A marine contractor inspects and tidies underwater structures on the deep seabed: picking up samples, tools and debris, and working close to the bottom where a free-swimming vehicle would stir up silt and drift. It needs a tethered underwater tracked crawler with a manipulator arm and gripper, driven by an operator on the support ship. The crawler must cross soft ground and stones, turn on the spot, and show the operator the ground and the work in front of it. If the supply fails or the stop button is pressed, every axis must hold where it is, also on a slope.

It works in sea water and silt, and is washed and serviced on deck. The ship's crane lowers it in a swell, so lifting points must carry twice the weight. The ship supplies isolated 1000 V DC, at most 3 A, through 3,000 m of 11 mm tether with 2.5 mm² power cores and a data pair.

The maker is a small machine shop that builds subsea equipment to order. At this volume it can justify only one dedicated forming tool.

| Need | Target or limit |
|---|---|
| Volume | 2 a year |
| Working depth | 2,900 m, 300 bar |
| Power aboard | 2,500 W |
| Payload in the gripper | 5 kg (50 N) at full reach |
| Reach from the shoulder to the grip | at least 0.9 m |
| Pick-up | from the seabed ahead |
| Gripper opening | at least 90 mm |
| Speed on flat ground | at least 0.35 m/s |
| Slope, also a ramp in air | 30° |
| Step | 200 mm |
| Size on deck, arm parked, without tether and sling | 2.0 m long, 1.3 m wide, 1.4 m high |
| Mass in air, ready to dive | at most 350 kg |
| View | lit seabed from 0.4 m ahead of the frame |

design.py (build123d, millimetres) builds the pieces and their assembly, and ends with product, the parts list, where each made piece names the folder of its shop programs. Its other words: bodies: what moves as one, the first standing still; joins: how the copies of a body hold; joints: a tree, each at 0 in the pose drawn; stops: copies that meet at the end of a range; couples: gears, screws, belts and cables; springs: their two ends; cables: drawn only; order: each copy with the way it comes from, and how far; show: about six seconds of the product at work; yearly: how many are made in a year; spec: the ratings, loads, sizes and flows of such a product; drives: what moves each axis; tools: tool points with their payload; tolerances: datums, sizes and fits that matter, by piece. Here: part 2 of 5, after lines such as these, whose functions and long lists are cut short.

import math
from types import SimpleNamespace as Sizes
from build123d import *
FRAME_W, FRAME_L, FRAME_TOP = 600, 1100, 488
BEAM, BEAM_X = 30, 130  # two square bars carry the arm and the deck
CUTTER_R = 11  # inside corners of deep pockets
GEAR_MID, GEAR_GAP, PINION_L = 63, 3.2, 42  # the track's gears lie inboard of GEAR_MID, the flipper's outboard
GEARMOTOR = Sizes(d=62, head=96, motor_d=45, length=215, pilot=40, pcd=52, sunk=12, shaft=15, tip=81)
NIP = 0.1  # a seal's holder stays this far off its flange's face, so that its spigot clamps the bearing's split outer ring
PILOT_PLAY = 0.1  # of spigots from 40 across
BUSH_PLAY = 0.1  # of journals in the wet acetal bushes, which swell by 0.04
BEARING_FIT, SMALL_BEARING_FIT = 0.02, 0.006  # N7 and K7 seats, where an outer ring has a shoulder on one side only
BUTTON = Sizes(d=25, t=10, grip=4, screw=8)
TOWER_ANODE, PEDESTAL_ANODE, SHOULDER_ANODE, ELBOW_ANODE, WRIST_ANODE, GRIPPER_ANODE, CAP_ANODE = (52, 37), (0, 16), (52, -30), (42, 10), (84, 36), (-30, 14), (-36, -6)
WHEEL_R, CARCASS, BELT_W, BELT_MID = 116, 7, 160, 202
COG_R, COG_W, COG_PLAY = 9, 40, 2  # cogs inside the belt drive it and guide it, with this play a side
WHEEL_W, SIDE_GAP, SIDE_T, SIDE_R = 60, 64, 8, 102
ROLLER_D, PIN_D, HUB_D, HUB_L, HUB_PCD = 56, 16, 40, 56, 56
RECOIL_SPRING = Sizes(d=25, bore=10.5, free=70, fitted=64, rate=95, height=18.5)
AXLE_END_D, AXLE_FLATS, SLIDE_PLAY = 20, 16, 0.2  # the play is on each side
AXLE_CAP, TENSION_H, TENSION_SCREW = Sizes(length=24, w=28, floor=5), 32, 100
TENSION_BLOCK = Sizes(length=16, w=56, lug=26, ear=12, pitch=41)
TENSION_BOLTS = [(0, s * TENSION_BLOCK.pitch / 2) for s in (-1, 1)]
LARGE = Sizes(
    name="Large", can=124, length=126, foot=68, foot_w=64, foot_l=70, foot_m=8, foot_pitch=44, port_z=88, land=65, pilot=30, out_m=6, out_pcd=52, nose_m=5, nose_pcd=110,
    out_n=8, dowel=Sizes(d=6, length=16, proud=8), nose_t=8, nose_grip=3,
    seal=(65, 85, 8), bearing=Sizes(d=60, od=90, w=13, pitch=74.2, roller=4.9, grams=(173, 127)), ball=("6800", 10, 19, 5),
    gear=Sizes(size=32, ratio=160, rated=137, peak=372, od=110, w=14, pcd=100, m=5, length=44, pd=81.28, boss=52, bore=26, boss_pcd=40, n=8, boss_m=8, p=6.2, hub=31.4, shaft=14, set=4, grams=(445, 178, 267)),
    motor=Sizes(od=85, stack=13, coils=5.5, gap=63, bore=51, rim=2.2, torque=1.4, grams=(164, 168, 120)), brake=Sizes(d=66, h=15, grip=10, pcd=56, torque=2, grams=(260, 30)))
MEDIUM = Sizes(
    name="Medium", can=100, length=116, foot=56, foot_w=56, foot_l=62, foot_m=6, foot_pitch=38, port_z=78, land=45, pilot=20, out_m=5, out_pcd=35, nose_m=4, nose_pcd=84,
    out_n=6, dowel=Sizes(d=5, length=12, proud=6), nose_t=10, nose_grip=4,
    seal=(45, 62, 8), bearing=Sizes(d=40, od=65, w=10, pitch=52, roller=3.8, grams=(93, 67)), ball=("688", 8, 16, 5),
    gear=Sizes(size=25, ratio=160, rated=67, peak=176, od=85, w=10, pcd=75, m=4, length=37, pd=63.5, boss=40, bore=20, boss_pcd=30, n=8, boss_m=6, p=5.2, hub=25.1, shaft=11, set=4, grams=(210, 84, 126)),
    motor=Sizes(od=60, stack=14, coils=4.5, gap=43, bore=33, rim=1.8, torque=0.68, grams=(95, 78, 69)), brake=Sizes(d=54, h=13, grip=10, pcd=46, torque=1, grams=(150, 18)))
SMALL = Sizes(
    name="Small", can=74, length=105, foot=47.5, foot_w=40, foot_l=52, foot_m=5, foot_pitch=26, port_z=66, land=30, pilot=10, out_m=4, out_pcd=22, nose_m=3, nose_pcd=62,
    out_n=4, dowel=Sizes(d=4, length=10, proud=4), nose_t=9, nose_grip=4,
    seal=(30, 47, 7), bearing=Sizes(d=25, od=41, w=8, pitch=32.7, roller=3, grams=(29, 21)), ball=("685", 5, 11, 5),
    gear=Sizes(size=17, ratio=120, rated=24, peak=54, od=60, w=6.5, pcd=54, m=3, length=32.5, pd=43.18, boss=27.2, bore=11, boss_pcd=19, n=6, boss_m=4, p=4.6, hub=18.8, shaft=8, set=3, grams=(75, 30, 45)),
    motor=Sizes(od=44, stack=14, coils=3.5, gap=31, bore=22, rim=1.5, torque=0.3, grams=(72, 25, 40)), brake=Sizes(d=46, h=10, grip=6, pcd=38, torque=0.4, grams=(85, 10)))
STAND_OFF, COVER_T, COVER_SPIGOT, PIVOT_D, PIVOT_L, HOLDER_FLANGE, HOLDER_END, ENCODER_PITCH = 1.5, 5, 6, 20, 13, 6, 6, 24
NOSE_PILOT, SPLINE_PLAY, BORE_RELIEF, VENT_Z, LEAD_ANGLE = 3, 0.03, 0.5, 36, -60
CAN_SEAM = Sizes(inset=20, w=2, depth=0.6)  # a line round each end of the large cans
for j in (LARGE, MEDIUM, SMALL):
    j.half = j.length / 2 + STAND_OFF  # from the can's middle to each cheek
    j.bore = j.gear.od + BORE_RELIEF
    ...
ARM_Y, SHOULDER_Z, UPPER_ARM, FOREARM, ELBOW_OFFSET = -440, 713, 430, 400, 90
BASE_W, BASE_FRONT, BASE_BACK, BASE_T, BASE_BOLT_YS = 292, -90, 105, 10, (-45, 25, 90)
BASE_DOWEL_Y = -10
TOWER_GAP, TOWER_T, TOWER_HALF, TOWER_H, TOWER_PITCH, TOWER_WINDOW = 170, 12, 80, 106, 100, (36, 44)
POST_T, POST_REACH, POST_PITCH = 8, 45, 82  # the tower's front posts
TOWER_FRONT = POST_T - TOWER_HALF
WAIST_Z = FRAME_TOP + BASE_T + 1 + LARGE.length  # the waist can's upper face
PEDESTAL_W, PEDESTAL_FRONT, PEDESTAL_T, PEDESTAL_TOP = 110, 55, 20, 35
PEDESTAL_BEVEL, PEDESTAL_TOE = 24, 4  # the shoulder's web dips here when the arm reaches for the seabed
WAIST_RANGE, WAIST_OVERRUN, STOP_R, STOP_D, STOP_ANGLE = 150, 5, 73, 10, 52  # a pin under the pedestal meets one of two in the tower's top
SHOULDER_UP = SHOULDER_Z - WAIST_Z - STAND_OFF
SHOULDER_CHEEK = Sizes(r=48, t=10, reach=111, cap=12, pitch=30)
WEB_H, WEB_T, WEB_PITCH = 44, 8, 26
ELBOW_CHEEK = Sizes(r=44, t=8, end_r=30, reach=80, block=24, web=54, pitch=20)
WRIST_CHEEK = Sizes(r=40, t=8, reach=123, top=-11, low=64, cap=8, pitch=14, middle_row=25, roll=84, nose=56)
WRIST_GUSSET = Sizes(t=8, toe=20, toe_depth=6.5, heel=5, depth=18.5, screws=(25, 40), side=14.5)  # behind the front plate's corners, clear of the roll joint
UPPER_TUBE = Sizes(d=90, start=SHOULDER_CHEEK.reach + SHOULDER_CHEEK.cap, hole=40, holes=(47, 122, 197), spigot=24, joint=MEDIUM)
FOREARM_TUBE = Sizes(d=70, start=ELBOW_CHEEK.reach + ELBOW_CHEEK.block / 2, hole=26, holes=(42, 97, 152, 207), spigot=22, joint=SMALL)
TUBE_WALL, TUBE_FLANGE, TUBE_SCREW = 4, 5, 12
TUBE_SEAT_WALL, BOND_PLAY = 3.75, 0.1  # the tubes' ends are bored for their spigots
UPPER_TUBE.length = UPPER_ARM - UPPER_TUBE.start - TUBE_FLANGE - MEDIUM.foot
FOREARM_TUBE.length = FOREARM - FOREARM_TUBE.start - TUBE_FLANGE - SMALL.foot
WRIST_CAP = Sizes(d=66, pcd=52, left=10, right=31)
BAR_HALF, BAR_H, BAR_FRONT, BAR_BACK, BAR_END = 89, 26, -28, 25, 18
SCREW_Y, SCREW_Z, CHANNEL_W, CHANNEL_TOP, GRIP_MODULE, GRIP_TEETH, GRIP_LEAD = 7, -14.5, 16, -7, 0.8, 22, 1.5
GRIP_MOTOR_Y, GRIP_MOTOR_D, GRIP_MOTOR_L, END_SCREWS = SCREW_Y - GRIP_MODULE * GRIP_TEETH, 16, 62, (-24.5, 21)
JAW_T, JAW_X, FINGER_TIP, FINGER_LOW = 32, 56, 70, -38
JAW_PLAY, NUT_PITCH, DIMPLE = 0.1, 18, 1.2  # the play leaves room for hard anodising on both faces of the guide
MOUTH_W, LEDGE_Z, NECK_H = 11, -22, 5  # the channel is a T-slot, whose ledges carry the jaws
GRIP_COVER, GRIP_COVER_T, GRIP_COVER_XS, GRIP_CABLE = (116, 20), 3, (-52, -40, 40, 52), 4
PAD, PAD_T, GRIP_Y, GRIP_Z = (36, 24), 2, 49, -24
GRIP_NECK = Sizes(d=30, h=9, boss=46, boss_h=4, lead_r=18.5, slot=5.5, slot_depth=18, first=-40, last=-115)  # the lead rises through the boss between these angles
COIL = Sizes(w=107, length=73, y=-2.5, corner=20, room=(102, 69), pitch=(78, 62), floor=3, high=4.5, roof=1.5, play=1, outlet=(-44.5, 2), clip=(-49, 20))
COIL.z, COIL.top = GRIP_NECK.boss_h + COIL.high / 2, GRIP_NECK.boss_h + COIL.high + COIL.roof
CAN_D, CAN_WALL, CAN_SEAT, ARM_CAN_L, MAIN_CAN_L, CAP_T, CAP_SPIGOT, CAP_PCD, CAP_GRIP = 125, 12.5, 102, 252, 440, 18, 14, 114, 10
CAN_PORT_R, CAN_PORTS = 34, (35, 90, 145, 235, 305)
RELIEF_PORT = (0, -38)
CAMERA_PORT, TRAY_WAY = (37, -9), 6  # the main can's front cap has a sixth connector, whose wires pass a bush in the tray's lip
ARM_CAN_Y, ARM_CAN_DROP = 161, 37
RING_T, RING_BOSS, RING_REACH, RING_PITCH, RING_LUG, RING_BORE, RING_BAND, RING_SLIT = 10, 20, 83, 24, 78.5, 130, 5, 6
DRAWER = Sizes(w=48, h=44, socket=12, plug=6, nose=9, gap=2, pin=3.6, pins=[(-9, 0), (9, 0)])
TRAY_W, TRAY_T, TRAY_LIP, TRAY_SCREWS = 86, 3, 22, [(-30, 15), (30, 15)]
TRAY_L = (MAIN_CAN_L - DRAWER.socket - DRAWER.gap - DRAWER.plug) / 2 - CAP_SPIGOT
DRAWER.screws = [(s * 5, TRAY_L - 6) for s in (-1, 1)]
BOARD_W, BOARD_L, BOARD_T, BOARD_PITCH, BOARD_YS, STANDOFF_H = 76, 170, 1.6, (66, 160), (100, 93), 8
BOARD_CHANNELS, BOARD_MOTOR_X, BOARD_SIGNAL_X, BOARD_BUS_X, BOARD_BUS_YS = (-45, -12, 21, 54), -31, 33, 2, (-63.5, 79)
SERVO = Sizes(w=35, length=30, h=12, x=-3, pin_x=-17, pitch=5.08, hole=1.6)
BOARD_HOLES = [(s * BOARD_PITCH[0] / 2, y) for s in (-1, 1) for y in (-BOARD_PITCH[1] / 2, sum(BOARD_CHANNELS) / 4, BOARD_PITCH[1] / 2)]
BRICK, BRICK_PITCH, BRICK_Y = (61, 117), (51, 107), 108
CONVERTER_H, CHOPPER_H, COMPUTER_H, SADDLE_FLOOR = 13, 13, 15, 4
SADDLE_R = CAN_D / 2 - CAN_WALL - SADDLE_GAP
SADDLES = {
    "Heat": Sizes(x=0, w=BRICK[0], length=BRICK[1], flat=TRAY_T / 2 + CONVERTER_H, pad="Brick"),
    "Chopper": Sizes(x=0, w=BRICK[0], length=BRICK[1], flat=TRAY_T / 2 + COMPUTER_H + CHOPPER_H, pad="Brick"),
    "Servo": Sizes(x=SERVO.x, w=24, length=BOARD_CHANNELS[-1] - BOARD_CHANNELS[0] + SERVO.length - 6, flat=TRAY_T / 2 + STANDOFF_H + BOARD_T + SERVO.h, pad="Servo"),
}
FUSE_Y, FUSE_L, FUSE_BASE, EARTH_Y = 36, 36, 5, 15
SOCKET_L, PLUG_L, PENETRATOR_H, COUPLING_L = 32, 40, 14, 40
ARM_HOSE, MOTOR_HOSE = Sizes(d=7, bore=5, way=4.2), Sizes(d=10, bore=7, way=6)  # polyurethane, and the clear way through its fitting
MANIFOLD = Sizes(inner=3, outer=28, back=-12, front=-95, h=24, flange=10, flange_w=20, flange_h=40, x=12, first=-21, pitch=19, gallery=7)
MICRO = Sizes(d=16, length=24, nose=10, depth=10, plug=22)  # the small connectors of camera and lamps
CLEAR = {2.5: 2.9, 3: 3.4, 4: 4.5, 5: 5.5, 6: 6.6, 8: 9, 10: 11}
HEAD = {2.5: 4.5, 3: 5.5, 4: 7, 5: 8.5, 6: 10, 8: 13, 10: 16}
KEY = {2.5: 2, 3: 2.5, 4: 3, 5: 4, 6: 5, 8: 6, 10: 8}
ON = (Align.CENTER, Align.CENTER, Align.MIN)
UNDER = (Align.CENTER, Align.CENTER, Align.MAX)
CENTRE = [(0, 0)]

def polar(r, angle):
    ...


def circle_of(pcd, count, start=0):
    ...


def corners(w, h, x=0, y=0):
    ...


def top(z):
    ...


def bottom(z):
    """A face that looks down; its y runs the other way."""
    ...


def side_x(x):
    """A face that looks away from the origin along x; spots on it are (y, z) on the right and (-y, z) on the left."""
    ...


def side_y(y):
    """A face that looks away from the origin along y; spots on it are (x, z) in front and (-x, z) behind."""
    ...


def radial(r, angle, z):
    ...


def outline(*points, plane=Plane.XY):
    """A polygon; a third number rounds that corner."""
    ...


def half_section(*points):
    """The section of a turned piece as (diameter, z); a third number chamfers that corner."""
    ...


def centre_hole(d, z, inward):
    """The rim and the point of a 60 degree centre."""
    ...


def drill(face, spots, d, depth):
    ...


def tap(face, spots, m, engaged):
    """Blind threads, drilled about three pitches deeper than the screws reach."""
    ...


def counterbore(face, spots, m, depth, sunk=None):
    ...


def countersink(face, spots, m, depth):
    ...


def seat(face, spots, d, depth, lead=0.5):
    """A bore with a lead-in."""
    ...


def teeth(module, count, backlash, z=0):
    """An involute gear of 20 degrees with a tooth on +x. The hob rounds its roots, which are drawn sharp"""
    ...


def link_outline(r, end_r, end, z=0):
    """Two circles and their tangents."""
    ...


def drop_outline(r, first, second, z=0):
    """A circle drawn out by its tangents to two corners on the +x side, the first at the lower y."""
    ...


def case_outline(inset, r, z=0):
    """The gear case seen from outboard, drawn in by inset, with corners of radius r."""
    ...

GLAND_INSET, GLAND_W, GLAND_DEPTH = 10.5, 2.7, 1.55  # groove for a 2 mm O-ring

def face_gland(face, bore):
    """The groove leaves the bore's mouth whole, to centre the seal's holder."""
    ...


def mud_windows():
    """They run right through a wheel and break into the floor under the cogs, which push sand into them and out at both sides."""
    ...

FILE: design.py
def grooved_rim(d, width, bore):
    """The belt's cogs run in the groove."""
    a, b, root = (width - COG_W) / 2 - COG_PLAY, (width + COG_W) / 2 + COG_PLAY, d - 2 * COG_R - 4
    return half_section((bore, 0, 0.5), (d, 0, 1), (d, a), (root, a), (root, b), (d, b), (d, width, 1), (bore, width, 0.5))


def make_idler_wheel():
    with BuildPart() as wheel:
        revolve(grooved_rim(2 * WHEEL_R, WHEEL_W, 28))
        extrude(mud_windows(), WHEEL_W, dir=(0, 0, 1), mode=Mode.SUBTRACT)
    return wheel.part


def make_roller():
    with BuildPart() as roller:
        revolve(grooved_rim(ROLLER_D, SIDE_GAP - 1, PIN_D))
    return roller.part


def make_track_pin():
    with BuildPart() as pin:
        revolve(half_section((0, 0), (PIN_D - 0.15, 0, 0.5), (PIN_D - 0.15, SIDE_GAP, 0.5), (0, SIDE_GAP)))
        for face in (bottom(0), top(SIDE_GAP)):
            tap(face, CENTRE, 8, 12)
    return pin.part


def make_idler_axle():
    """Its flats slide in the side plates' slots. The caps seat on its ends, clear of the plates."""
    end, near, far, d = SIDE_T + SLIDE_PLAY, SLIDE_PLAY, SIDE_GAP - SLIDE_PLAY, AXLE_END_D
    with BuildPart() as axle:
        revolve(half_section((0, -end), (d, -end, 0.5), (d, near), (25 - BUSH_PLAY, near, 1), (25 - BUSH_PLAY, far, 1), (d, far), (d, SIDE_GAP + end, 0.5), (0, SIDE_GAP + end)))
        for face in (bottom(-end), top(SIDE_GAP + end)):
            with BuildSketch(face):
                Circle(d)
                Rectangle(2 * d, AXLE_FLATS, mode=Mode.SUBTRACT)
            extrude(amount=-end - near, mode=Mode.SUBTRACT)
            tap(face, CENTRE, 8, 20 - AXLE_CAP.floor)
    return axle.part


def make_axle_cap():
    """The spring presses on it, and it slides on the tension screw, which passes over the head of its own screw."""
    c = AXLE_CAP
    with BuildPart() as cap:
        with BuildSketch():
            RectangleRounded(c.length, c.w, 1.5)
        extrude(amount=TENSION_H)
        counterbore(top(TENSION_H), CENTRE, 8, TENSION_H, TENSION_H - c.floor)
        drill(side_x(c.length / 2), [(0, RECOIL_SPRING.height - SLIDE_PLAY)], CLEAR[10], c.length)
    return cap.part


def make_tension_block():
    b = TENSION_BLOCK
    with BuildPart() as block:
        for width, height in ((b.w, b.ear), (b.lug, TENSION_H)):
            with BuildSketch():
                RectangleRounded(b.length, width, 1)
            extrude(amount=height)
        drill(top(b.ear), TENSION_BOLTS, CLEAR[8], b.ear)
        drill(side_x(b.length / 2), [(0, RECOIL_SPRING.height)], 10, b.length)
    return block.part


# Arm joints


def port_face(j):
    """The hose port: on a large joint's flank, and in the foot of the others, where it opens into the link's tube."""
    return Location(radial(j.can / 2, -j.flank, j.port_z)) * Pos(0, -10) if j is LARGE else Location(radial(j.foot, 0, j.port_z))


VENT_FACE = port_face(LARGE) * Pos(VENT_Z - LARGE.port_z, 0)  # behind the output bearing: the high point of the waist, and of the shoulder


def make_joint_can(j):
    """The bore is relieved down to a short seat for the circular spline and the motor holder."""
    b, g, front, rear = j.bearing, j.gear, j.nose_t, j.length - COVER_T
    rib, fit, mouth = j.bearing_z + b.w, g.od + SPLINE_PLAY, j.holder_z + HOLDER_FLANGE / 2
    with BuildPart() as can:
        revolve(half_section((0, front), (j.can, front, 0.5), (j.can, rear, 0.5), (0, rear)))
        for z in (CAN_SEAM.inset, j.length - CAN_SEAM.inset - CAN_SEAM.w) if j is LARGE else ():
            root = j.can - 2 * CAN_SEAM.depth
            revolve(half_section((root, z), (j.can, z), (j.can, z + CAN_SEAM.w), (root, z + CAN_SEAM.w)), mode=Mode.SUBTRACT)
        extrude(drop_outline(j.can / 2, (j.foot, -j.foot_w / 2), (j.foot, j.foot_w / 2), (j.length - j.foot_l) / 2), j.foot_l)
        revolve(half_section(
            (0, front), (b.od + 0.6, front), (b.od, front + 0.3), (b.od, rib), (round(b.pitch + 4), rib), (round(b.pitch + 4), rib + 2.5),
            (round(g.pd + 3), rib + 2.5), (round(g.pd + 3), j.spline_z), (fit, j.spline_z), (fit, mouth), (j.bore, mouth + 1), (j.bore, rear - 1), (j.bore + 1.2, rear), (0, rear)), mode=Mode.SUBTRACT)
        extrude(face_gland(bottom(front), b.od), -GLAND_DEPTH, mode=Mode.SUBTRACT)
        tap(bottom(front), circle_of(j.nose_pcd, 6, 30), j.nose_m, 2 * j.nose_m)
        tap(top(j.spline_z), circle_of(g.pcd, 12), g.m, 2 * g.m + 1.5)
        tap(top(rear), circle_of(j.cover_pcd, 4, 45), 3, 6.5)
        tap(side_x(j.foot), corners(j.foot_pitch, j.foot_pitch, 0, j.length / 2), j.foot_m, 10)
        drill(port_face(j), CENTRE, 10, 12 if j is LARGE else j.foot - j.gear.od / 2 + 2)  # M10 x 1
        if j is LARGE:
            drill(VENT_FACE, CENTRE, 10, 24)  # M10 x 1
    return can.part


def make_joint_nose(j):
    b, t, lip, floor = j.bearing, j.nose_t, round(j.bearing.pitch + 3), j.seal[2] - 0.5
    with BuildPart() as nose:
        revolve(half_section((j.seal[1], 0, 0.6), (j.can, 0, 1), (j.can, t - NIP, 0.5), (b.od - PILOT_PLAY, t - NIP), (b.od - PILOT_PLAY, j.bearing_z, 0.3), (lip, j.bearing_z), (lip, floor), (j.seal[1], floor)))
        counterbore(bottom(0), circle_of(j.nose_pcd, 6, 30), j.nose_m, t, t - j.nose_grip)
    return nose.part


def hub_screws(j):
    return circle_of(j.out_pcd, j.out_n, 180 / j.out_n)


def hub_dowels(j):
    """The screws' grip carries the rated torque. Three dowels between them carry the peak at 170 MPa or less, and fit the link one way only."""
    return [polar(j.out_pcd / 2, a) for a in (0, 360 / j.out_n * math.ceil(j.out_n / 4), 180)]


def make_output_hub(j):
    b, g, rear = j.bearing, j.gear, j.bearing_z + j.bearing.w - 0.1
    od = j.ball[2]
    with BuildPart() as hub:
        revolve(half_section(
            (0, -STAND_OFF - 3), (j.pilot - 0.04, -STAND_OFF - 3, 0.5), (j.pilot - 0.04, -STAND_OFF), (j.land, -STAND_OFF, 0.8), (j.land, j.bearing_z), (b.d, j.bearing_z), (b.d, rear, 0.5),
            (od, rear, 0.3), (od, j.front_ball_z), (od - 3, j.front_ball_z), (od - 3, j.front_ball_z - 1.5), (0, j.front_ball_z - 1.5)))
        tap(top(rear), circle_of(g.boss_pcd, g.n), g.boss_m, 1.2 * g.boss_m)
        tap(bottom(-STAND_OFF), hub_screws(j), j.out_m, j.out_m + 2)
        drill(bottom(-STAND_OFF), hub_dowels(j), j.dowel.tight, j.dowel.length - j.dowel.proud + 1.5)
    return hub.part


def make_clamp_ring(j):
    """Clamps the output bearing's inner ring and centres the flexspline on the hub."""
    g, face, od = j.gear, j.bearing_z + j.bearing.w, j.ball[2]
    with BuildPart() as ring:
        revolve(half_section((od - 2.5, face - 1.5), (od - 0.03, face - 1.5), (od - 0.03, face), (j.land, face, 0.3), (j.land, j.cup_z, 0.3), (g.bore - 0.03, j.cup_z), (g.bore - 0.03, j.cup_z + 2.5, 0.3), (od - 2.5, j.cup_z + 2.5)))
        drill(top(j.cup_z), circle_of(g.boss_pcd, g.n), CLEAR[g.boss_m], 3.5)
    return ring.part


def make_rotor_shaft(j):
    g, m, d = j.gear, j.motor, j.ball[1]
    stop, end = j.rotor_z + m.stack + 4, j.encoder_z - 0.5
    centre = [(0, j.front_ball_z)] if j is SMALL else centre_hole(3, j.front_ball_z, 1)
    with BuildPart() as shaft:
        revolve(half_section(
            *centre[::-1], (j.journal, j.front_ball_z, 0.4), (j.journal, j.journal_z), (d + 1.5, j.journal_z), (d + 1.5, j.spline_z - 3), (g.shaft, j.spline_z - 3, 0.4), (g.shaft, j.rotor_z - 0.5),
            (m.bore - 0.04, j.rotor_z - 0.5, 0.4), (m.bore - 0.04, stop), (m.bore + 3, stop), (m.bore + 3, stop + 1), (d + 1.5, stop + 1), (d + 1.5, j.wall_z), (d, j.wall_z), (d, end, 0.4), (0, end)))
        with Locations((g.shaft / 2 - 0.5, 0, j.holder_z + g.p / 2 - 0.5)):  # flat for the wave generator's set screw
            Box(2, g.shaft, 5, align=(Align.MIN, Align.CENTER, Align.CENTER), mode=Mode.SUBTRACT)
        with Locations((d / 2 - 1, 0, j.brake_z)):  # flat for the brake's hub
            Box(2, d, j.brake.h, align=(Align.MIN, Align.CENTER, Align.MIN), mode=Mode.SUBTRACT)
    return shaft.part


def encoder_screws():
    return [(0, s * ENCODER_PITCH / 2) for s in (-1, 1)]


def lead_hole(j):
    return polar(j.motor.od / 2 - 5, LEAD_ANGLE)


def make_motor_holder(j):
    g, m, (_, _, od, width) = j.gear, j.motor, j.ball
    sleeve, rim = g.pcd - HEAD[g.m] - 0.5, j.rotor_z + 2 + m.stack
    with BuildPart() as holder:
        revolve(half_section(
            (m.od + 0.05, j.holder_z, 0.5), (g.od - PILOT_PLAY, j.holder_z, 0.4), (g.od - PILOT_PLAY, j.holder_z + HOLDER_FLANGE, 0.4), (sleeve, j.holder_z + HOLDER_FLANGE), (sleeve, j.brake_z, 0.5), (od - 3, j.brake_z),
            (od - 3, j.wall_z + width), (od - SMALL_BEARING_FIT, j.wall_z + width), (od - SMALL_BEARING_FIT, j.wall_z, 0.3), (m.od - 2 * m.rim + 1, j.wall_z), (m.od - 2 * m.rim + 1, rim), (m.od + 0.05, rim)))
        drill(top(j.holder_z + HOLDER_FLANGE), circle_of(g.pcd, 12), CLEAR[g.m], HOLDER_FLANGE)
        drill(top(j.brake_z), [lead_hole(j)], 5, HOLDER_END)
        drill(top(j.brake_z), circle_of(j.brake.pcd, 3), 3, HOLDER_END)
    return holder.part


def make_joint_cover(j):
    face, fit = j.length - COVER_T, j.bore - PILOT_PLAY
    start, groove = face - COVER_SPIGOT, j.bore - 3.1
    with BuildPart() as cover:
        revolve(half_section(
            (10, face), (fit - 8, face), (fit - 8, start), (fit, start, 0.5), (fit, start + 1.5), (groove, start + 1.5), (groove, start + 4.2), (fit, start + 4.2), (fit, face),
            (j.can, face), (j.can, j.length, 0.3), (PIVOT_D - BUSH_PLAY, j.length), (PIVOT_D - BUSH_PLAY, j.length + PIVOT_L, 1), (10, j.length + PIVOT_L)))  # filling port M10 x 1
        counterbore(top(j.length), circle_of(j.cover_pcd, 4, 45), 3, COVER_T)
    return cover.part


# Arm base and links

TOWER_X = (TOWER_GAP + TOWER_T) / 2
TOWER_SCREWS = [(s * TOWER_X, k * TOWER_PITCH / 2) for s in (-1, 1) for k in (-1, 1)]
BASE_BOLTS = [(s * BEAM_X, y) for s in (-1, 1) for y in BASE_BOLT_YS]
BASE_DOWELS = [(s * BEAM_X, BASE_DOWEL_Y) for s in (-1, 1)]
BACK_SCREWS = [(LARGE.foot + TOWER_T / 2, z) for z in (20, TOWER_H / 2, TOWER_H - 20)]
POST_SCREWS = [(0, s * POST_PITCH / 2) for s in (-1, 1)]
BASE_CABLE_HOLE = (-66, 2)
STOP_PIN = polar(STOP_R, -STOP_ANGLE)  # seen from below
WAIST_STOPS = [polar(STOP_R, STOP_ANGLE + s * (WAIST_RANGE + WAIST_OVERRUN + 2 * math.degrees(math.asin(STOP_D / 2 / STOP_R)))) for s in (-1, 1)]


def make_base_plate():
    with BuildPart() as plate:
        with BuildSketch():
            with Locations((0, (BASE_FRONT + BASE_BACK) / 2)):
                RectangleRounded(BASE_W, BASE_BACK - BASE_FRONT, 8)
            with Locations(BASE_CABLE_HOLE):
                SlotOverall(60, 26, rotation=90, mode=Mode.SUBTRACT)  # way down for the supply and the bus
        extrude(amount=BASE_T)
        drill(top(BASE_T), CENTRE, PIVOT_D + 1, BASE_T)
        drill(top(BASE_T), BASE_BOLTS, CLEAR[8], BASE_T)
        drill(top(BASE_T), BASE_DOWELS, 6, BASE_T)
        counterbore(bottom(0), TOWER_SCREWS, 6, BASE_T, 6)
    return plate.part


def make_tower_side():
    with BuildPart() as plate:
        extrude(outline((TOWER_FRONT, 0), (TOWER_HALF, 0), (TOWER_HALF, TOWER_H), (TOWER_FRONT, TOWER_H)), TOWER_T / 2, both=True)
        face = top(TOWER_T / 2)
        drill(face, [TOWER_WINDOW], 44, TOWER_T)
        drill(face, BACK_SCREWS, CLEAR[6], TOWER_T)
        tap(side_x(TOWER_FRONT), [(z - TOWER_H / 2, 0) for _, z in POST_SCREWS], 6, 12)
        pair = [(k * TOWER_PITCH / 2, 0) for k in (-1, 1)]
        tap(side_y(-0.0), pair, 6, 12)
        tap(side_y(TOWER_H), pair, 6, 10)
    return plate.part


WAIST_FOOT_Z = WAIST_Z - LARGE.length / 2 - FRAME_TOP - BASE_T


def make_tower_back():
    with BuildPart() as plate:
        Box(TOWER_GAP, TOWER_H, TOWER_T, align=(Align.CENTER, Align.MIN, Align.MIN))
        counterbore(top(TOWER_T), corners(LARGE.foot_pitch, LARGE.foot_pitch, 0, WAIST_FOOT_Z), 8, TOWER_T, 2)
        drill(top(TOWER_T), [TOWER_ANODE], 5, TOWER_T)
        for s in (-1, 1):
            tap(side_x(s * TOWER_GAP / 2), [(s * z, TOWER_T / 2) for _, z in BACK_SCREWS], 6, 13)
    return plate.part


def make_tower_post():
    with BuildPart() as post:
        with Locations((-POST_REACH / 2, 0)):
            Box(POST_REACH + TOWER_T, TOWER_H, POST_T, align=ON)
        drill(top(POST_T), POST_SCREWS, CLEAR[6], POST_T)
    return post.part


def make_tower_top():
    half = TOWER_GAP / 2 + TOWER_T
    with BuildPart() as plate:
        extrude(outline((-half, TOWER_FRONT, 4), (-half / 2, -TOWER_HALF), (half / 2, -TOWER_HALF), (half, TOWER_FRONT, 4), (half, TOWER_HALF, 4), (-half, TOWER_HALF, 4)), TOWER_T)
        seat(top(TOWER_T), CENTRE, LARGE.can + 0.3, TOWER_T)
        counterbore(top(TOWER_T), TOWER_SCREWS, 6, TOWER_T, 6)
        drill(top(TOWER_T), WAIST_STOPS, STOP_D, TOWER_T)
    return plate.part


RING_SCREWS = [(ARM_CAN_Y - RING_REACH, SHOULDER_UP - ARM_CAN_DROP + s * RING_PITCH / 2) for s in (-1, 1)]


def make_pedestal():
    j = LARGE
    back, high = j.foot + PEDESTAL_T, SHOULDER_UP + PEDESTAL_TOP
    with BuildPart() as pedestal:
        extrude(outline((-PEDESTAL_FRONT, 0), (back, 0), (back, high, 8), (j.foot, high), (j.foot, PEDESTAL_T, CUTTER_R), (PEDESTAL_BEVEL - PEDESTAL_FRONT, PEDESTAL_T), (-PEDESTAL_FRONT, PEDESTAL_TOE), plane=Plane.YZ), PEDESTAL_W / 2, both=True)
        drill(top(PEDESTAL_T), CENTRE, j.pilot, PEDESTAL_T)
        counterbore(top(PEDESTAL_T), hub_screws(j), j.out_m, PEDESTAL_T, 8)
        drill(top(PEDESTAL_T), hub_dowels(j), j.dowel.slip, PEDESTAL_T)
        drill(bottom(0), [STOP_PIN], STOP_D, 13.5)
        tap(side_y(back), [PEDESTAL_ANODE], 5, BUTTON.screw)
        drill(side_y(back), corners(j.foot_pitch, j.foot_pitch, 0, SHOULDER_UP), CLEAR[j.foot_m], PEDESTAL_T)
        for s in (-1, 1):
            tap(side_x(s * PEDESTAL_W / 2), [(s * y, z) for y, z in RING_SCREWS], 6, 10)
    return pedestal.part


def cheek_pivot(j, t, driven):
    """The driven cheek is screwed to the hub, the other takes a bush."""
    if driven:
        drill(top(t), CENTRE, j.pilot, t)
        counterbore(top(t), hub_screws(j), j.out_m, t, t - 4 if j is LARGE else t - 3.5)
        drill(top(t), hub_dowels(j), j.dowel.slip, t)
    else:
        seat(top(t), CENTRE, PIVOT_D + 3, t)


WEB_X, WEB_Y = SHOULDER_CHEEK.reach - WEB_H / 2, SHOULDER_CHEEK.r - WEB_T / 2 - 3
WEB_SCREWS = [(WEB_X + s * WEB_PITCH / 2, WEB_Y) for s in (-1, 1)]


def make_shoulder_web():
    with BuildPart() as web:
        with BuildSketch():
            Rectangle(2 * LARGE.half, WEB_H)
            with GridLocations(36, 0, 3, 1):
                SlotOverall(26, 18, rotation=90, mode=Mode.SUBTRACT)
        extrude(amount=WEB_T / 2, both=True)
        for s in (-1, 1):
            tap(side_x(s * LARGE.half), [(k * WEB_PITCH / 2, 0) for k in (-1, 1)], 4, 8)
    return web.part


def make_shoulder_cheek(driven):
    c = SHOULDER_CHEEK
    with BuildPart() as cheek:
        extrude(drop_outline(c.r, (c.reach, -c.r), (c.reach, c.r)), c.t)
        cheek_pivot(LARGE, c.t, driven)
        drill(top(c.t), [(c.reach - 32, 0)], 26, c.t)
        tap(side_x(c.reach), [(k * c.pitch, c.t / 2) for k in (-1, 0, 1)], 5, 10)
        drill(top(c.t), WEB_SCREWS, CLEAR[4], c.t)
        if driven:
            drill(top(c.t), [SHOULDER_ANODE], 5, c.t)
    return cheek.part


def tube_screws(r, z):
    return [radial(r, a, z) for a in (45, 135, 225, 315)]


def tube_spigot(tube, z):
    """A solid spigot for the tube, standing on z; the caller bores it."""
    d = tube.d - 2 * TUBE_SEAT_WALL - BOND_PLAY
    revolve(half_section((0, z), (d, z), (d, z + tube.spigot, 1), (0, z + tube.spigot)))
    for face in tube_screws(d / 2, z + TUBE_SCREW):
        drill(face, CENTRE, 4, 14)


SHOULDER_CAP_SCREWS = [(s * (LARGE.half + SHOULDER_CHEEK.t / 2), k * SHOULDER_CHEEK.pitch) for s in (-1, 1) for k in (-1, 0, 1)]


def make_shoulder_bridge():
    c = SHOULDER_CHEEK
    with BuildPart() as bridge:
        Box(2 * (LARGE.half + c.t + 1), 2 * c.r, c.cap, align=ON)
        tube_spigot(UPPER_TUBE, c.cap)
        drill(top(c.cap + UPPER_TUBE.spigot), CENTRE, UPPER_TUBE.d - 26, c.cap + UPPER_TUBE.spigot)
        counterbore(top(c.cap), SHOULDER_CAP_SCREWS, 5, c.cap, 6)
    return bridge.part


def make_tube(tube):
    with BuildPart() as part:
        Cylinder(tube.d / 2, tube.length, align=ON)
        drill(top(tube.length), CENTRE, tube.d - 2 * TUBE_WALL, tube.length)
        for face in (bottom(0), top(tube.length)):
            seat(face, CENTRE, tube.d - 2 * TUBE_SEAT_WALL, tube.spigot + 1)
        drill(side_y(-tube.d / 2), [(0, z) for z in tube.holes], tube.hole, tube.d)
        for z in (TUBE_SCREW, tube.length - TUBE_SCREW):
            for face in tube_screws(tube.d / 2, z):
                countersink(face, CENTRE, 4, TUBE_WALL + 1)
    return part.part


def make_tube_end(tube):
    """Its flange lies on the next joint's foot."""
    j, high = tube.joint, TUBE_FLANGE + tube.spigot
    with BuildPart() as end:
        revolve(half_section((0, 0), (tube.d, 0, 1), (tube.d, TUBE_FLANGE), (0, TUBE_FLANGE)))
        tube_spigot(tube, TUBE_FLANGE)
        drill(top(high), CENTRE, tube.d - 24, high - 10)
        drill(top(10), corners(j.foot_pitch, j.foot_pitch), CLEAR[j.foot_m], 10)
        drill(top(10), [(j.length / 2 - j.port_z, 0)], 17, 10)  # passes the hose's penetrator
    return end.part


ELBOW_BLOCK_SCREWS = [(ELBOW_CHEEK.reach, k * ELBOW_CHEEK.pitch - ELBOW_OFFSET) for k in (-1, 0, 1)]

def make_elbow_cheek(driven):
    c = ELBOW_CHEEK
    with BuildPart() as cheek:
        extrude(link_outline(c.r, c.end_r, (c.reach, -ELBOW_OFFSET)), c.t)
        cheek_pivot(MEDIUM, c.t, driven)
        with BuildSketch():
            with Locations(*[(k * c.reach, -k * ELBOW_OFFSET) for k in (0.4, 0.62)]):
                SlotOverall(36, 14, rotation=math.degrees(math.atan2(c.reach, ELBOW_OFFSET)))
        extrude(amount=c.t, mode=Mode.SUBTRACT)
        drill(top(c.t), ELBOW_BLOCK_SCREWS, CLEAR[6], c.t)
    return cheek.part


def make_elbow_block():
    c = ELBOW_CHEEK
    with BuildPart() as block:
        with BuildSketch() as plan:
            Rectangle(2 * MEDIUM.half, c.web)
            Circle(FOREARM_TUBE.d / 2)
            fillet([v for v in plan.vertices() if 1 < abs(v.X) < FOREARM_TUBE.d / 2 - 1], 8.5)
        extrude(amount=c.block)
        tube_spigot(FOREARM_TUBE, c.block)
        drill(top(c.block + FOREARM_TUBE.spigot), CENTRE, FOREARM_TUBE.d - 26, c.block + FOREARM_TUBE.spigot)
        tap(bottom(0), [ELBOW_ANODE], 5, BUTTON.screw)
        for s in (-1, 1):
            tap(side_x(s * MEDIUM.half), [(k * c.pitch, c.block / 2) for k in (-1, 0, 1)], 6, 12)
    return block.part


ROLL_FOOT_SCREWS = corners(SMALL.foot_pitch, SMALL.foot_pitch, WRIST_CHEEK.roll, WRIST_CHEEK.nose - SMALL.length / 2)
WRIST_ROWS = [WRIST_CHEEK.middle_row + k * WRIST_CHEEK.pitch for k in range(-2, 3)]
WRIST_FRONT_SCREWS = [(s * (SMALL.half + WRIST_CHEEK.t / 2), -y) for s in (-1, 1) for y in WRIST_ROWS]
GUSSET_SCREWS, HOUSING_SCREWS = ([(s * x, -y) for s in (-1, 1) for x in WRIST_GUSSET.screws] for y in (WRIST_ROWS[0], WRIST_ROWS[-1]))
GUSSET_SIDE_SCREW = (WRIST_CHEEK.reach - WRIST_GUSSET.side, WRIST_ROWS[0])


def make_wrist_cheek(driven):
    c, j, pad = WRIST_CHEEK, SMALL, SMALL.half - SMALL.foot
    shape = drop_outline(c.r, (c.reach, c.top), (c.reach, c.low))
    with BuildPart() as cheek:
        extrude(shape, c.t)
        cheek_pivot(j, c.t, driven)
        drill(top(c.t), circle_of(WRIST_CAP.pcd, 3), 4, c.t)
        drill(top(c.t), [GUSSET_SIDE_SCREW], CLEAR[4], c.t)
        if driven:
            with BuildSketch():  # the roll joint's foot is clamped on this pad, which keeps the hand in the arm's plane
                add(shape)
                with Locations((c.roll, c.nose - j.length / 2)):
                    Rectangle(j.foot_w, j.foot_l, mode=Mode.INTERSECT)
            extrude(amount=pad, dir=(0, 0, -1))
            counterbore(top(c.t), ROLL_FOOT_SCREWS, 5, c.t + pad, c.t + pad - 10)
            drill(top(c.t), [(c.roll, c.nose - j.port_z)], 15, c.t + pad)  # for the roll joint's bleed plug
            drill(top(c.t), [WRIST_ANODE], 5, c.t)
        else:
            drill(top(c.t), [(c.roll - 10, 18)], 30, c.t)
        tap(side_x(c.reach), [(y, c.t / 2) for y in WRIST_ROWS], 4, 8)
    return cheek.part


def make_wrist_front():
    c = WRIST_CHEEK
    with BuildPart() as plate:
        with BuildSketch():
            with Locations((0, -(c.top + c.low) / 2)):
                RectangleRounded(2 * (SMALL.half + c.t), c.low - c.top, 2)
        extrude(amount=c.cap)
        drill(top(c.cap), WRIST_FRONT_SCREWS + GUSSET_SCREWS + HOUSING_SCREWS, CLEAR[4], c.cap)
    return plate.part


def gusset_outline(side, half, plane):
    """Its back lies on the front plate, along y = 0, and its heel at half from the wrist's middle."""
    g = WRIST_GUSSET
    return outline(*[(side * x, y) for x, y in ((g.toe, 0), (half, 0), (half, g.depth), (half - g.heel, g.depth), (g.toe, g.toe_depth))][::side], plane=plane)


def make_wrist_gusset():
    """Keeps a cheek square to the front plate."""
    g = WRIST_GUSSET
    with BuildPart() as gusset:
        extrude(gusset_outline(1, SMALL.half, Plane.XY), g.t / 2, both=True)
        tap(side_y(-0.0), [(x, 0) for x in g.screws], 4, 8)
        tap(side_x(SMALL.half), [(g.side, 0)], 4, 6)
    return gusset.part


def make_wrist_cap(h):
    c = WRIST_CAP
    with BuildPart() as cap:
        revolve(half_section((5, h - 3), (40, h - 3), (40, 0), (c.d, 0), (c.d, h, 2), (22, h), (22, h + 6, 1.5), (5, h + 6)))  # the bore floods it
        counterbore(top(h), circle_of(c.pcd, 3), 4, h, 4)
    return cap.part


# Gripper

GRIP_TAIL_X, GRIP_SET_X = BAR_HALF - GRIP_MOTOR_L, BAR_HALF - 16
GRIP_COVER_SCREWS = [(x, SCREW_Z) for x in GRIP_COVER_XS]
HAND_DROP = WRIST_CHEEK.nose + STAND_OFF + GRIP_NECK.h  # from the pitch axis to the bar's top
COIL_SCREWS = corners(*COIL.pitch, 0, COIL.y)


def make_gripper_bar():
    n = GRIP_NECK
    with BuildPart() as bar:
        with Locations((0, BAR_FRONT, 0)):
            Box(2 * BAR_HALF, BAR_BACK - BAR_FRONT, BAR_H, align=(Align.CENTER, Align.MIN, Align.MAX))
        Cylinder(n.boss / 2, n.boss_h, align=ON)
        Cylinder(n.d / 2, n.h, align=ON)
        with Locations((0, SCREW_Y, CHANNEL_TOP)):
            Box(2 * BAR_HALF, MOUTH_W, BAR_H, align=UNDER, mode=Mode.SUBTRACT)
            Box(2 * BAR_HALF, CHANNEL_W, CHANNEL_TOP - LEDGE_Z, align=UNDER, mode=Mode.SUBTRACT)
        drill(top(n.h), CENTRE, SMALL.pilot, 4)
        drill(top(n.h), [(x, -y) for x, y in hub_dowels(SMALL)], SMALL.dowel.slip, SMALL.dowel.proud + 1)
        counterbore(bottom(-BAR_H), hub_screws(SMALL), 4, BAR_H + n.h, BAR_H - 3)
        drill(side_x(BAR_HALF), [(GRIP_MOTOR_Y, SCREW_Z)], GRIP_MOTOR_D, GRIP_MOTOR_L)
        with Locations(Location(side_x(GRIP_TAIL_X)) * Pos(GRIP_MOTOR_Y, SCREW_Z)):
            drilled = GRIP_MOTOR_D - 0.5  # the point of the drill that goes before the reamer
            Cone(0, drilled / 2, 0.3 * drilled, align=UNDER, mode=Mode.SUBTRACT)
        # The motor's lead goes down the bore ahead of it, and from this pocket behind its tail up through the slot; its plug is spliced on afterwards
        mouth, tail, back = GRIP_TAIL_X - 20, GRIP_TAIL_X + 6, GRIP_MOTOR_Y + 4
        extrude(outline((mouth, BAR_FRONT), (tail, BAR_FRONT), (tail, back, 3.5), (mouth + 11, back, 3.5), (mouth, back - 11, 3.5), plane=top(-BAR_H)), BAR_H + CHANNEL_TOP, mode=Mode.SUBTRACT)
        with BuildSketch(top(n.boss_h)):
            with BuildLine(mode=Mode.PRIVATE):
                way = CenterArc((0, 0), n.lead_r, n.last, n.first - n.last)
            SlotArc(way, n.slot)
        extrude(amount=n.slot_depth, dir=(0, 0, -1), mode=Mode.SUBTRACT)
        drill(side_y(BAR_FRONT), [(GRIP_SET_X, SCREW_Z)], 5, 12)
        tap(side_y(BAR_FRONT), GRIP_COVER_SCREWS, 3, 5)
        tap(bottom(-BAR_H), [GRIPPER_ANODE], 5, BUTTON.screw)
        for s in (-1, 1):
            tap(side_x(s * BAR_HALF), [(s * y, SCREW_Z) for y in END_SCREWS], 3, 7)
    return bar.part


def make_gripper_cover():
    """Closes the pocket in the bar's front."""
    with BuildPart() as cover:
        with BuildSketch():
            with Locations((0, SCREW_Z)):
                RectangleRounded(*GRIP_COVER, 3)
        extrude(amount=GRIP_COVER_T)
        drill(top(GRIP_COVER_T), GRIP_COVER_SCREWS, CLEAR[3], GRIP_COVER_T)
    return cover.part


def coil_outline(z):
    c = COIL
    front, back = c.y - c.length / 2, c.y + c.length / 2
    with BuildSketch(top(z)) as shape:
        add(outline((-c.w / 2, front), (c.w / 2, front), (c.w / 2, back, c.corner), (-c.w / 2, back, c.corner)))
    return shape.sketch


def make_coil_housing():
    """It hangs on the wrist's front plate by two lugs, and the bar's neck turns in it"""
    c, g, front = COIL, WRIST_GUSSET, COIL.y - COIL.length / 2
    with BuildPart() as housing:
        extrude(coil_outline(GRIP_NECK.boss_h), c.high + c.roof)
        for s in (-1, 1):
            extrude(gusset_outline(s, c.w / 2, Plane((0, front, c.top))), g.t)
        with BuildSketch(top(GRIP_NECK.boss_h)):
            with Locations((0, c.y)):
                SlotOverall(*c.room)
        extrude(amount=c.high, mode=Mode.SUBTRACT)
        with BuildSketch(top(c.top)):
            with Locations(c.outlet):
                SlotOverall(28, 2 * GRIP_CABLE, rotation=90)
        extrude(amount=-c.roof, mode=Mode.SUBTRACT)
        drill(top(c.top), CENTRE, GRIP_NECK.d + 2 * c.play, c.roof)
        tap(bottom(GRIP_NECK.boss_h), [(x, -y) for x, y in COIL_SCREWS + [c.clip]], 3, 5)
        tap(side_y(front), [(x, HAND_DROP + y) for x, y in HOUSING_SCREWS], 4, 8)
    return housing.part


def make_coil_floor():
    """Sand falls out through holes that are smaller than the lead"""
    c = COIL
    with BuildPart() as floor:
        extrude(coil_outline(0), c.floor)
        drill(top(c.floor), [spot for x in (30, 38, 46) for spot in corners(2 * x, 16, 0, c.y)], CLEAR[3], c.floor)
        drill(top(c.floor), CENTRE, GRIP_NECK.boss + 2 * c.play, c.floor)
        countersink(bottom(0), [(x, -y) for x, y in COIL_SCREWS], 3, c.floor)
    return floor.part


def make_gripper_end():
    with BuildPart() as end:
        with BuildSketch():
            with Locations(((BAR_FRONT + BAR_BACK) / 2, 0)):
                RectangleRounded(BAR_BACK - BAR_FRONT, BAR_H, 5)
        extrude(amount=BAR_END)
        with BuildSketch():  # room for the gears
            with Locations(((SCREW_Y + GRIP_MOTOR_Y) / 2, 0)):
                SlotCenterToCenter(SCREW_Y - GRIP_MOTOR_Y, 21)
        extrude(amount=BAR_END - 5, mode=Mode.SUBTRACT)
        drill(top(BAR_END), [(SCREW_Y, 0)], 8, BAR_END)
        drill(top(BAR_END), [(y, 0) for y in END_SCREWS], CLEAR[3], BAR_END)
    return end.part


def make_jaw(necked=True):
    a, b, under = SCREW_Y - CHANNEL_W / 2 + JAW_PLAY, SCREW_Y + CHANNEL_W / 2 - JAW_PLAY, -BAR_H - 3
    with BuildPart() as jaw:
        extrude(outline((a, CHANNEL_TOP - JAW_PLAY), (a, FINGER_LOW, 3), (FINGER_TIP, FINGER_LOW, 8), (FINGER_TIP, -10, 8), (BAR_BACK + 2, -10, 2), (BAR_BACK + 2, under, 3.2), (b, under, 3.2), (b, CHANNEL_TOP - JAW_PLAY)), JAW_T / 2, both=True)
        if necked:  # the neck passes between the bar's ledges
            with Locations(*[(SCREW_Y + s * (MOUTH_W / 2 - JAW_PLAY + 3), LEDGE_Z + JAW_PLAY - NECK_H / 2) for s in (-1, 1)]):
                Box(6, NECK_H, JAW_T, mode=Mode.SUBTRACT)
        drill(top(JAW_T / 2), [(SCREW_Y, SCREW_Z)], 12, JAW_T)
        drill(side_y(FINGER_LOW), [(SCREW_Y, s * NUT_PITCH / 2) for s in (-1, 1)], 4, SCREW_Z - FINGER_LOW)
    return jaw.part


def make_jaw_pad():
    with BuildPart() as pad:
        with BuildSketch():
            RectangleRounded(*PAD, 6)
        extrude(amount=PAD_T)
    return pad.part


def make_gripper_gear():
    with BuildPart() as gear:
        extrude(teeth(GRIP_MODULE, GRIP_TEETH, 0.08), 5)
        Cylinder(7, 11, align=ON)
        drill(top(11), CENTRE, 6, 11)
        drill(radial(7, 0, 8), CENTRE, 3, 6)
    return gear.part


# Pressure cans


def make_pressure_tube(length):
    half, bore = length / 2, CAN_D - 2 * CAN_WALL
    with BuildPart() as tube:
        revolve(half_section(
            (CAN_SEAT, -half, 1), (CAN_D, -half, 0.5), (CAN_D, half, 0.5), (CAN_SEAT, half, 1), (CAN_SEAT, half - CAP_SPIGOT - 2), (bore, half - CAP_SPIGOT - 2, 0.7), (bore, CAP_SPIGOT + 2 - half, 0.7), (CAN_SEAT, CAP_SPIGOT + 2 - half)))
        for face in (top(half), bottom(-half)):
            tap(face, circle_of(CAP_PCD, 4), 4, 10)
    return tube.part


CAN_SOCKETS = [polar(CAN_PORT_R, a) for a in CAN_PORTS]


def make_can_cap(front=False):
    fit, groove = CAN_SEAT - 0.05, CAN_SEAT - 4.7
    small_ports = [RELIEF_PORT, CAMERA_PORT] if front else [RELIEF_PORT]
    with BuildPart() as cap:
        revolve(half_section((0, -CAP_SPIGOT), (fit, -CAP_SPIGOT, 1), (fit, -10), (groove, -10), (groove, -6), (fit, -6), (fit, 0), (CAN_D, 0), (CAN_D, CAP_T, 0.5), (0, CAP_T)))
        counterbore(top(CAP_T), circle_of(CAP_PCD, 4), 4, CAP_T, CAP_T - CAP_GRIP)
        drill(top(CAP_T), CAN_SOCKETS, 12, 16)  # M12 x 1.5 for bulkhead connectors
        drill(top(CAP_T), CAN_SOCKETS, 8, CAP_T + CAP_SPIGOT)
        drill(top(CAP_T), small_ports, 10, 12)  # M10 x 1
        drill(top(CAP_T), small_ports, 4.5, CAP_T + CAP_SPIGOT)
        drill(top(CAP_T), circle_of(CAP_PCD, 2, 60), 5, CAP_T)  # two M5 screws jack it off
        tap(top(CAP_T), [CAP_ANODE], 5, BUTTON.screw)
        tap(bottom(-CAP_SPIGOT), [(x, z - TRAY_T / 2) for x, z in TRAY_SCREWS] + [(0, -EARTH_Y)], 4, 7)
    return cap.part


def make_can_ring():
    r, tab = RING_BORE / 2, RING_PITCH / 2 + 9
    with BuildPart() as ring:
        with BuildSketch() as band:
            Circle(r + RING_BAND)
            Rectangle(2 * tab, RING_REACH + 10, align=(Align.CENTER, Align.MAX))
            Rectangle(26, RING_LUG + 7, align=(Align.CENTER, Align.MIN))
            fillet([v for v in band.vertices() if abs(v.center().length - r - RING_BAND) < 0.01 and abs(v.Y) > 1], 6.5)
            Circle(r, mode=Mode.SUBTRACT)
            Rectangle(RING_SLIT, RING_LUG + 7, align=(Align.CENTER, Align.MIN), mode=Mode.SUBTRACT)  # the screw draws this slit shut
        extrude(amount=RING_T)
        with Locations((0, -RING_REACH, 0)):
            Box(2 * tab, 20, RING_BOSS, align=UNDER)
        drill(top(RING_T), [(s * RING_PITCH / 2, -RING_REACH) for s in (-1, 1)], CLEAR[6], RING_T + RING_BOSS)
        drill(side_x(13), [(RING_LUG, RING_T / 2)], CLEAR[5], 10)
        drill(side_x(-13), [(-RING_LUG, RING_T / 2)], 5, 10)
    return ring.part


MANIFOLD_BORES = [(MANIFOLD.x, MANIFOLD.first - k * MANIFOLD.pitch) for k in range(4)]


def make_oil_manifold():
    """The hoses of shoulder, elbow and wrist are crimped on above and below it. Their wires run straight through, and a gallery gives each its oil"""
    m = MANIFOLD
    with BuildPart() as block:
        extrude(outline((0, m.flange_w / 2), (0, -m.flange_w / 2), (m.inner, m.back - 4, 6), (m.inner, m.front), (m.outer, m.front), (m.outer, m.back), (m.flange, m.back, 5.5), (m.flange, m.flange_w / 2)), m.h / 2, both=True)
        Box(m.flange, m.flange_w, m.flange_h, align=(Align.MIN, Align.CENTER, Align.CENTER))
        drill(side_x(m.flange), [(0, s * RING_PITCH / 2) for s in (-1, 1)], CLEAR[6], m.flange)
        drill(top(m.h / 2), MANIFOLD_BORES, 10, m.h)  # all ports are M10 x 1
        for face, spot, deep, reach in ((side_y(m.front), (m.x, 0), 11.5, m.first - m.front - 3), (side_x(m.outer), (m.first, 0), 10, m.outer - m.x)):
            drill(face, [spot], 10, deep)
            drill(face, [spot], m.gallery, reach)
    return block.part


def make_tray():
    t = TRAY_T
    with BuildPart() as tray:
        extrude(outline((0, 0, 2 * t), (TRAY_L, 0), (TRAY_L, t), (t, t, t), (t, TRAY_LIP), (0, TRAY_LIP), plane=Plane.YZ), TRAY_W / 2, both=True)
        drill(side_y(-0.0), TRAY_SCREWS, CLEAR[4], t)
        drill(side_y(-0.0), [(-CAMERA_PORT[0], t / 2 - CAMERA_PORT[1])], TRAY_WAY, t)
        drill(top(t), [(x, middle - y) for middle in BOARD_YS for x, y in BOARD_HOLES] + corners(*BRICK_PITCH, 0, BRICK_Y) + FUSE_SCREWS + DRAWER.screws, 3, t)
    return tray.part


SERVO_MID = sum(BOARD_CHANNELS) / len(BOARD_CHANNELS)
SERVO_SPOTS = [(SERVO.x, y) for y in BOARD_CHANNELS]


def make_saddle(kind):
    """Its flat lies, greased, on what it cools; its origin is on the can's axis."""
    s = SADDLES[kind]
    with BuildPart() as saddle:
        with BuildSketch():
            Circle(SADDLE_R)
            with Locations((s.x, -s.flat)):
                Rectangle(s.w, SADDLE_R, align=(Align.CENTER, Align.MAX), mode=Mode.INTERSECT)
        extrude(amount=s.length / 2, both=True)
        screws = [(x, y - SERVO_MID) for x, y in SERVO_SPOTS] if kind == "Servo" else corners(*BRICK_PITCH)
        counterbore(side_y(-SADDLE_R), screws, 3, SADDLE_R, SADDLE_R - s.flat - SADDLE_FLOOR)
    return saddle.part


def make_drive_board():
    with BuildPart() as board:
        Box(BOARD_W, BOARD_L, BOARD_T, align=ON)
        drill(top(BOARD_T), BOARD_HOLES, 3.2, BOARD_T)
        drill(top(BOARD_T), [(SERVO.pin_x, y + k * SERVO.pitch) for y in BOARD_CHANNELS for k in range(-2, 3)], SERVO.hole, BOARD_T)  # the modules' power pins
    return board.part


# Bought parts


def make_cap_screw(m, length):
    with BuildPart() as screw:
        revolve(half_section((0, -length), (m, -length, min(0.12 * m, 0.6)), (m, 0), (HEAD[m], 0), (HEAD[m], m, 0.1 * m), (0, m)))
        with BuildSketch(top(m)):
            RegularPolygon(KEY[m] / 2, 6, major_radius=False)
        extrude(amount=-0.55 * m, mode=Mode.SUBTRACT)
    return screw.part


def make_countersunk_screw(m, length):
    with BuildPart() as screw:
        revolve(half_section((0, -length), (m, -length, 0.1 * m), (m, -0.62 * m), (2.24 * m, 0), (0, 0)))
        with BuildSketch():
            RegularPolygon((KEY[m] - 1) / 2, 6, major_radius=False)
        extrude(amount=-0.44 * m, mode=Mode.SUBTRACT)
    return screw.part


def make_set_screw(m, length):
    with BuildPart() as screw:
        revolve(half_section((0, -length), (m, -length, 0.12 * m), (m, 0), (0, 0)))
        with BuildSketch():
            RegularPolygon(m / 4, 6, major_radius=False)
        extrude(amount=-min(0.39 * length, 0.6 * m), mode=Mode.SUBTRACT)
    return screw.part


def make_nut(m, flats, height):
    with BuildPart() as nut:
        with BuildSketch():
            RegularPolygon(flats / 2, 6, major_radius=False)
            Circle(m / 2, mode=Mode.SUBTRACT)
        extrude(amount=height)
    return nut.part


def make_pin(d, length):
    with BuildPart() as pin:
        Cylinder(d / 2, length, align=ON)
    return pin.part


def make_ring(bore, d, length):
    with BuildPart() as ring:
        revolve(half_section((bore, 0), (d, 0), (d, length), (bore, length)))
    return ring.part


def make_ball_ring(bore, od, width, inner):
    between = bore + 0.32 * (od - bore)
    return make_ring(bore, between, width) if inner else make_ring(between + 0.6, od, width)


def make_roller_ring(b, inner):
    """A ring of a crossed roller bearing; the rollers are a ridge on the inner one."""
    p, h, mid = b.pitch, 0.707 * b.roller, b.w / 2
    with BuildPart() as ring:
        if inner:
            revolve(half_section((b.d, 0, 0.5), (p - 0.5, 0), (p - 0.5, mid - h), (p, mid - h), (p + 2 * h, mid), (p, mid + h), (p - 0.5, mid + h), (p - 0.5, b.w), (b.d, b.w, 0.5)))
        else:
            revolve(half_section((p + 0.5, 0), (b.od, 0, 0.5), (b.od, b.w, 0.5), (p + 0.5, b.w), (p + 0.5, mid + h), (p + 0.5 + 2 * h, mid), (p + 0.5, mid - h)))
    return ring.part


def make_shaft_seal(d, od, w):
    """The sea side, with its dirt lip, lies on z = 0."""
    shell = [(0.93, 0), (1, 0.1), (1, 0.9), (0.93, 1), (0.76, 1), (0.72, 0.95), (0.72, 0.28)]
    lip = [(0.3, 0.28), (0.25, 0.42), (0.36, 0.6), (0.36, 0.88), (0.23, 0.95), (0, 0.72), (0.205, 0.28), (0, 0.07), (0, 0)]
    with BuildPart() as seal:
        revolve(half_section(*[(d + a * (od - d), b * w) for a, b in shell], *[(d + 2 * a * w, b * w) for a, b in lip]))
    return seal.part


def make_o_ring(bore, cord):
    with BuildPart() as ring:
        Torus((bore + cord) / 2, cord / 2)
    return ring.part


def make_lid_o_ring():
    path = case_outline(GLAND_INSET, 14).wire()
    with BuildPart() as ring:
        with BuildSketch(Plane(path @ 0, z_dir=path % 0)):
            Circle(1)
        sweep(path=path)
    return ring.part


def make_bush(bore, od, length, flange, t):
    with BuildPart() as bush:
        revolve(half_section((bore, t - length), (od, t - length, 0.4), (od, 0), (flange, 0), (flange, t), (bore, t)))
    return bush.part


def make_key(w, length):
    with BuildPart() as key:
        with BuildSketch():
            SlotOverall(length, w)
        extrude(amount=w)
    return key.part


def make_circlip(groove, t, width):
    lug = -groove / 2 - 0.6 * width
    with BuildPart() as clip:
        with BuildSketch():
            Circle(groove / 2 + width)
            with Locations((0, lug)):
                Rectangle(3.6 * width, 1.5 * width)
                Rectangle(1.2 * width, 3 * width, mode=Mode.SUBTRACT)
            Circle(groove / 2, mode=Mode.SUBTRACT)
        extrude(amount=t)
        drill(top(t), [(s * 1.2 * width, lug) for s in (-1, 1)], 2, t)
    return clip.part


def make_gearmotor():
    """Planetary head, brushless motor, and brake or encoder; the shaft leaves along +z."""
    g = GEARMOTOR
    with BuildPart() as case:
        revolve(half_section((0, -g.length), (g.motor_d, -g.length, 1), (g.motor_d, 30 - g.length), (g.motor_d - 2, 30 - g.length), (g.motor_d - 2, 32 - g.length), (g.motor_d, 32 - g.length),
                             (g.motor_d, -g.head), (g.d, -g.head, 2), (g.d, 0, 0.5), (g.pilot, 0), (g.pilot, 4, 0.5), (20.2, 4), (20.2, -20), (0, -20)))
        drill(top(0), circle_of(g.pcd, 4, 45), 5, 11)
    return case.part


def make_gearmotor_shaft():
    g = GEARMOTOR
    with BuildPart() as shaft:
        revolve(half_section((0, -19.9), (20, -19.9), (20, GEAR_MID - PINION_L / 2 - g.sunk), (g.shaft, GEAR_MID - PINION_L / 2 - g.sunk), (g.shaft, g.tip, 0.5), (0, g.tip)))
        with BuildSketch(radial(g.shaft / 2 - 3, 0, GEAR_MID - g.sunk)):
            SlotOverall(36, 5)
        extrude(amount=5, mode=Mode.SUBTRACT)
    return shaft.part


def make_circular_spline(g):
    with BuildPart() as ring:
        revolve(half_section((1.002 * g.pd, 0), (g.od, 0, 0.6), (g.od, g.w, 0.6), (1.002 * g.pd, g.w)))
        drill(top(g.w), circle_of(g.pcd, 12), g.m + 0.5, g.w)
        drill(top(g.w), circle_of(g.pcd, 2, 15), g.m, g.w)  # tapped for the rods that lower it, and for jacking it out
    return ring.part


def boss_height(g):
    return round(0.084 * g.pd, 1)


def make_flexspline(g):
    d, t, low = 0.993 * g.pd, 0.012 * g.pd, g.p + g.w - g.length
    with BuildPart() as cup:
        revolve(half_section((g.bore, low), (g.boss, low), (g.boss, low + t / 2), (d - 8 * t, low + t / 2), (d - t, low + 4 * t), (d - t, -t), (d, 0), (d, g.w), (d - 3 * t, g.w),
                             (d - 3 * t, low + 4.5 * t), (d - 9 * t, low + 1.5 * t), (g.boss, low + 1.5 * t), (g.boss, low + boss_height(g)), (g.bore, low + boss_height(g))))
        drill(top(0), circle_of(g.boss_pcd, g.n), CLEAR[g.boss_m], g.length)  # size 17 is ordered with its boss drilled for M4
    return cup.part


def make_wave_generator(g):
    race = 0.82 * g.pd
    with BuildPart() as plug:
        revolve(half_section((g.shaft, 0), (0.95 * g.pd, 0), (0.95 * g.pd, g.w - 0.3), (race + 3, g.w - 0.3), (race + 3, g.w / 2), (race - 3, g.w / 2), (race - 3, g.w - 0.3), (g.hub, g.w - 0.3), (g.hub, g.w + g.p), (g.shaft, g.w + g.p)))
        drill(radial(g.hub / 2, 0, g.w + g.p / 2), CENTRE, g.set, g.hub / 2)
    return plug.part


def make_windings(m):
    with BuildPart() as windings:
        for z in (-m.coils, m.stack):
            revolve(half_section((m.gap + 2.6, z, 1), (m.od - 2 * m.rim, z, 1), (m.od - 2 * m.rim, z + m.coils, 1), (m.gap + 2.6, z + m.coils, 1)))
    return windings.part


def make_brake(j):
    b = j.brake
    with BuildPart() as body:
        revolve(half_section((j.ball[1] + 1, 0), (b.d, 0), (b.d, b.h, 0.5), (j.ball[1] + 1, b.h), (j.ball[1] + 1, 5.1), (b.pcd - 7, 5.1), (b.pcd - 7, 1.9), (j.ball[1] + 1, 1.9)))
        counterbore(top(b.h), circle_of(b.pcd, 3), 3, b.h, b.h - b.grip)
        drill(top(b.h), encoder_screws(), 2.5, 4.6)
        with BuildSketch():  # notch for the motor's leads
            with Locations(Pos(*lead_hole(j)) * Rot(0, 0, LEAD_ANGLE) * Pos(5, 0)):
                SlotCenterToCenter(10, 6)
        extrude(amount=b.h, mode=Mode.SUBTRACT)
    return body.part


def make_brake_disc(j):
    d = j.ball[1]
    with BuildPart() as disc:
        Cylinder(j.brake.pcd / 2 - 4, 3, align=ON)
        with BuildSketch():
            Circle(d / 2)
            with Locations((d / 2 - 1, 0)):
                Rectangle(2, d, align=(Align.MIN, Align.CENTER), mode=Mode.SUBTRACT)
        extrude(amount=3, mode=Mode.SUBTRACT)
    return disc.part


def make_encoder():
    with BuildPart() as reader:
        revolve(half_section((0, 2.5), (13, 2.5), (13, 0), (32, 0), (32, 2), (17, 2), (17, 5), (0, 5)))
        drill(top(2), encoder_screws(), CLEAR[2.5], 2)
    return reader.part


def make_penetrator(hose):
    """M10 x 1 stud with a face seal. The hose is crimped between barb and ferrule, and its oil and wires pass through."""
    with BuildPart() as fitting:
        revolve(half_section((0, -7), (10, -7, 0.5), (10, 0), (hose.d + 2, 0), (hose.d + 2, PENETRATOR_H, 0.5), (hose.d, PENETRATOR_H), (hose.d, 5), (hose.bore + 0.5, 5), (hose.bore + 0.5, PENETRATOR_H), (0, PENETRATOR_H)))
        with BuildSketch():
            RegularPolygon(7, 6, major_radius=False)
        extrude(amount=5)
        drill(top(PENETRATOR_H), CENTRE, hose.way, PENETRATOR_H + 7)
    return fitting.part


def make_screw_plug():
    with BuildPart() as plug:
        revolve(half_section((0, -8), (10, -8, 0.5), (10, 0), (14, 0), (14, 3, 0.4), (0, 3)))
        with BuildSketch(top(3)):
            RegularPolygon(2.5, 6, major_radius=False)
        extrude(amount=-5, mode=Mode.SUBTRACT)
    return plug.part


def make_relief_valve():
    with BuildPart() as valve:
        revolve(half_section((0, -8), (10, -8, 0.5), (10, 0), (14, 0), (14, 12, 1), (0, 12)))
        with BuildSketch(top(12)):
            RegularPolygon(2.5, 6, major_radius=False)
        extrude(amount=-5, mode=Mode.SUBTRACT)
    return valve.part


def make_bulkhead_connector():
    with BuildPart() as socket:
        revolve(half_section((0, -11), (12, -11, 0.8), (12, 0), (18, 0), (18, 6), (22, 6, 1), (22, SOCKET_L, 3), (15, SOCKET_L), (15, SOCKET_L - 14), (0, SOCKET_L - 14)))
    return socket.part


def make_cable_plug():
    with BuildPart() as plug:
        revolve(half_section((0, -14), (15, -14, 0.5), (15, PLUG_L - 20), (MOTOR_HOSE.d + 2, PLUG_L), (0, PLUG_L)))
    return plug.part


def make_micro_connector():
    m = MICRO
    with BuildPart() as socket:
        revolve(half_section((0, -8), (10, -8, 0.5), (10, 0), (13, 0), (13, 8), (m.d, 8, 1), (m.d, m.length, 1), (0, m.length)))
        with BuildSketch():
            RegularPolygon(7, 6, major_radius=False)
        extrude(amount=6)
        seat(top(m.length), CENTRE, m.nose, m.depth)
    return socket.part
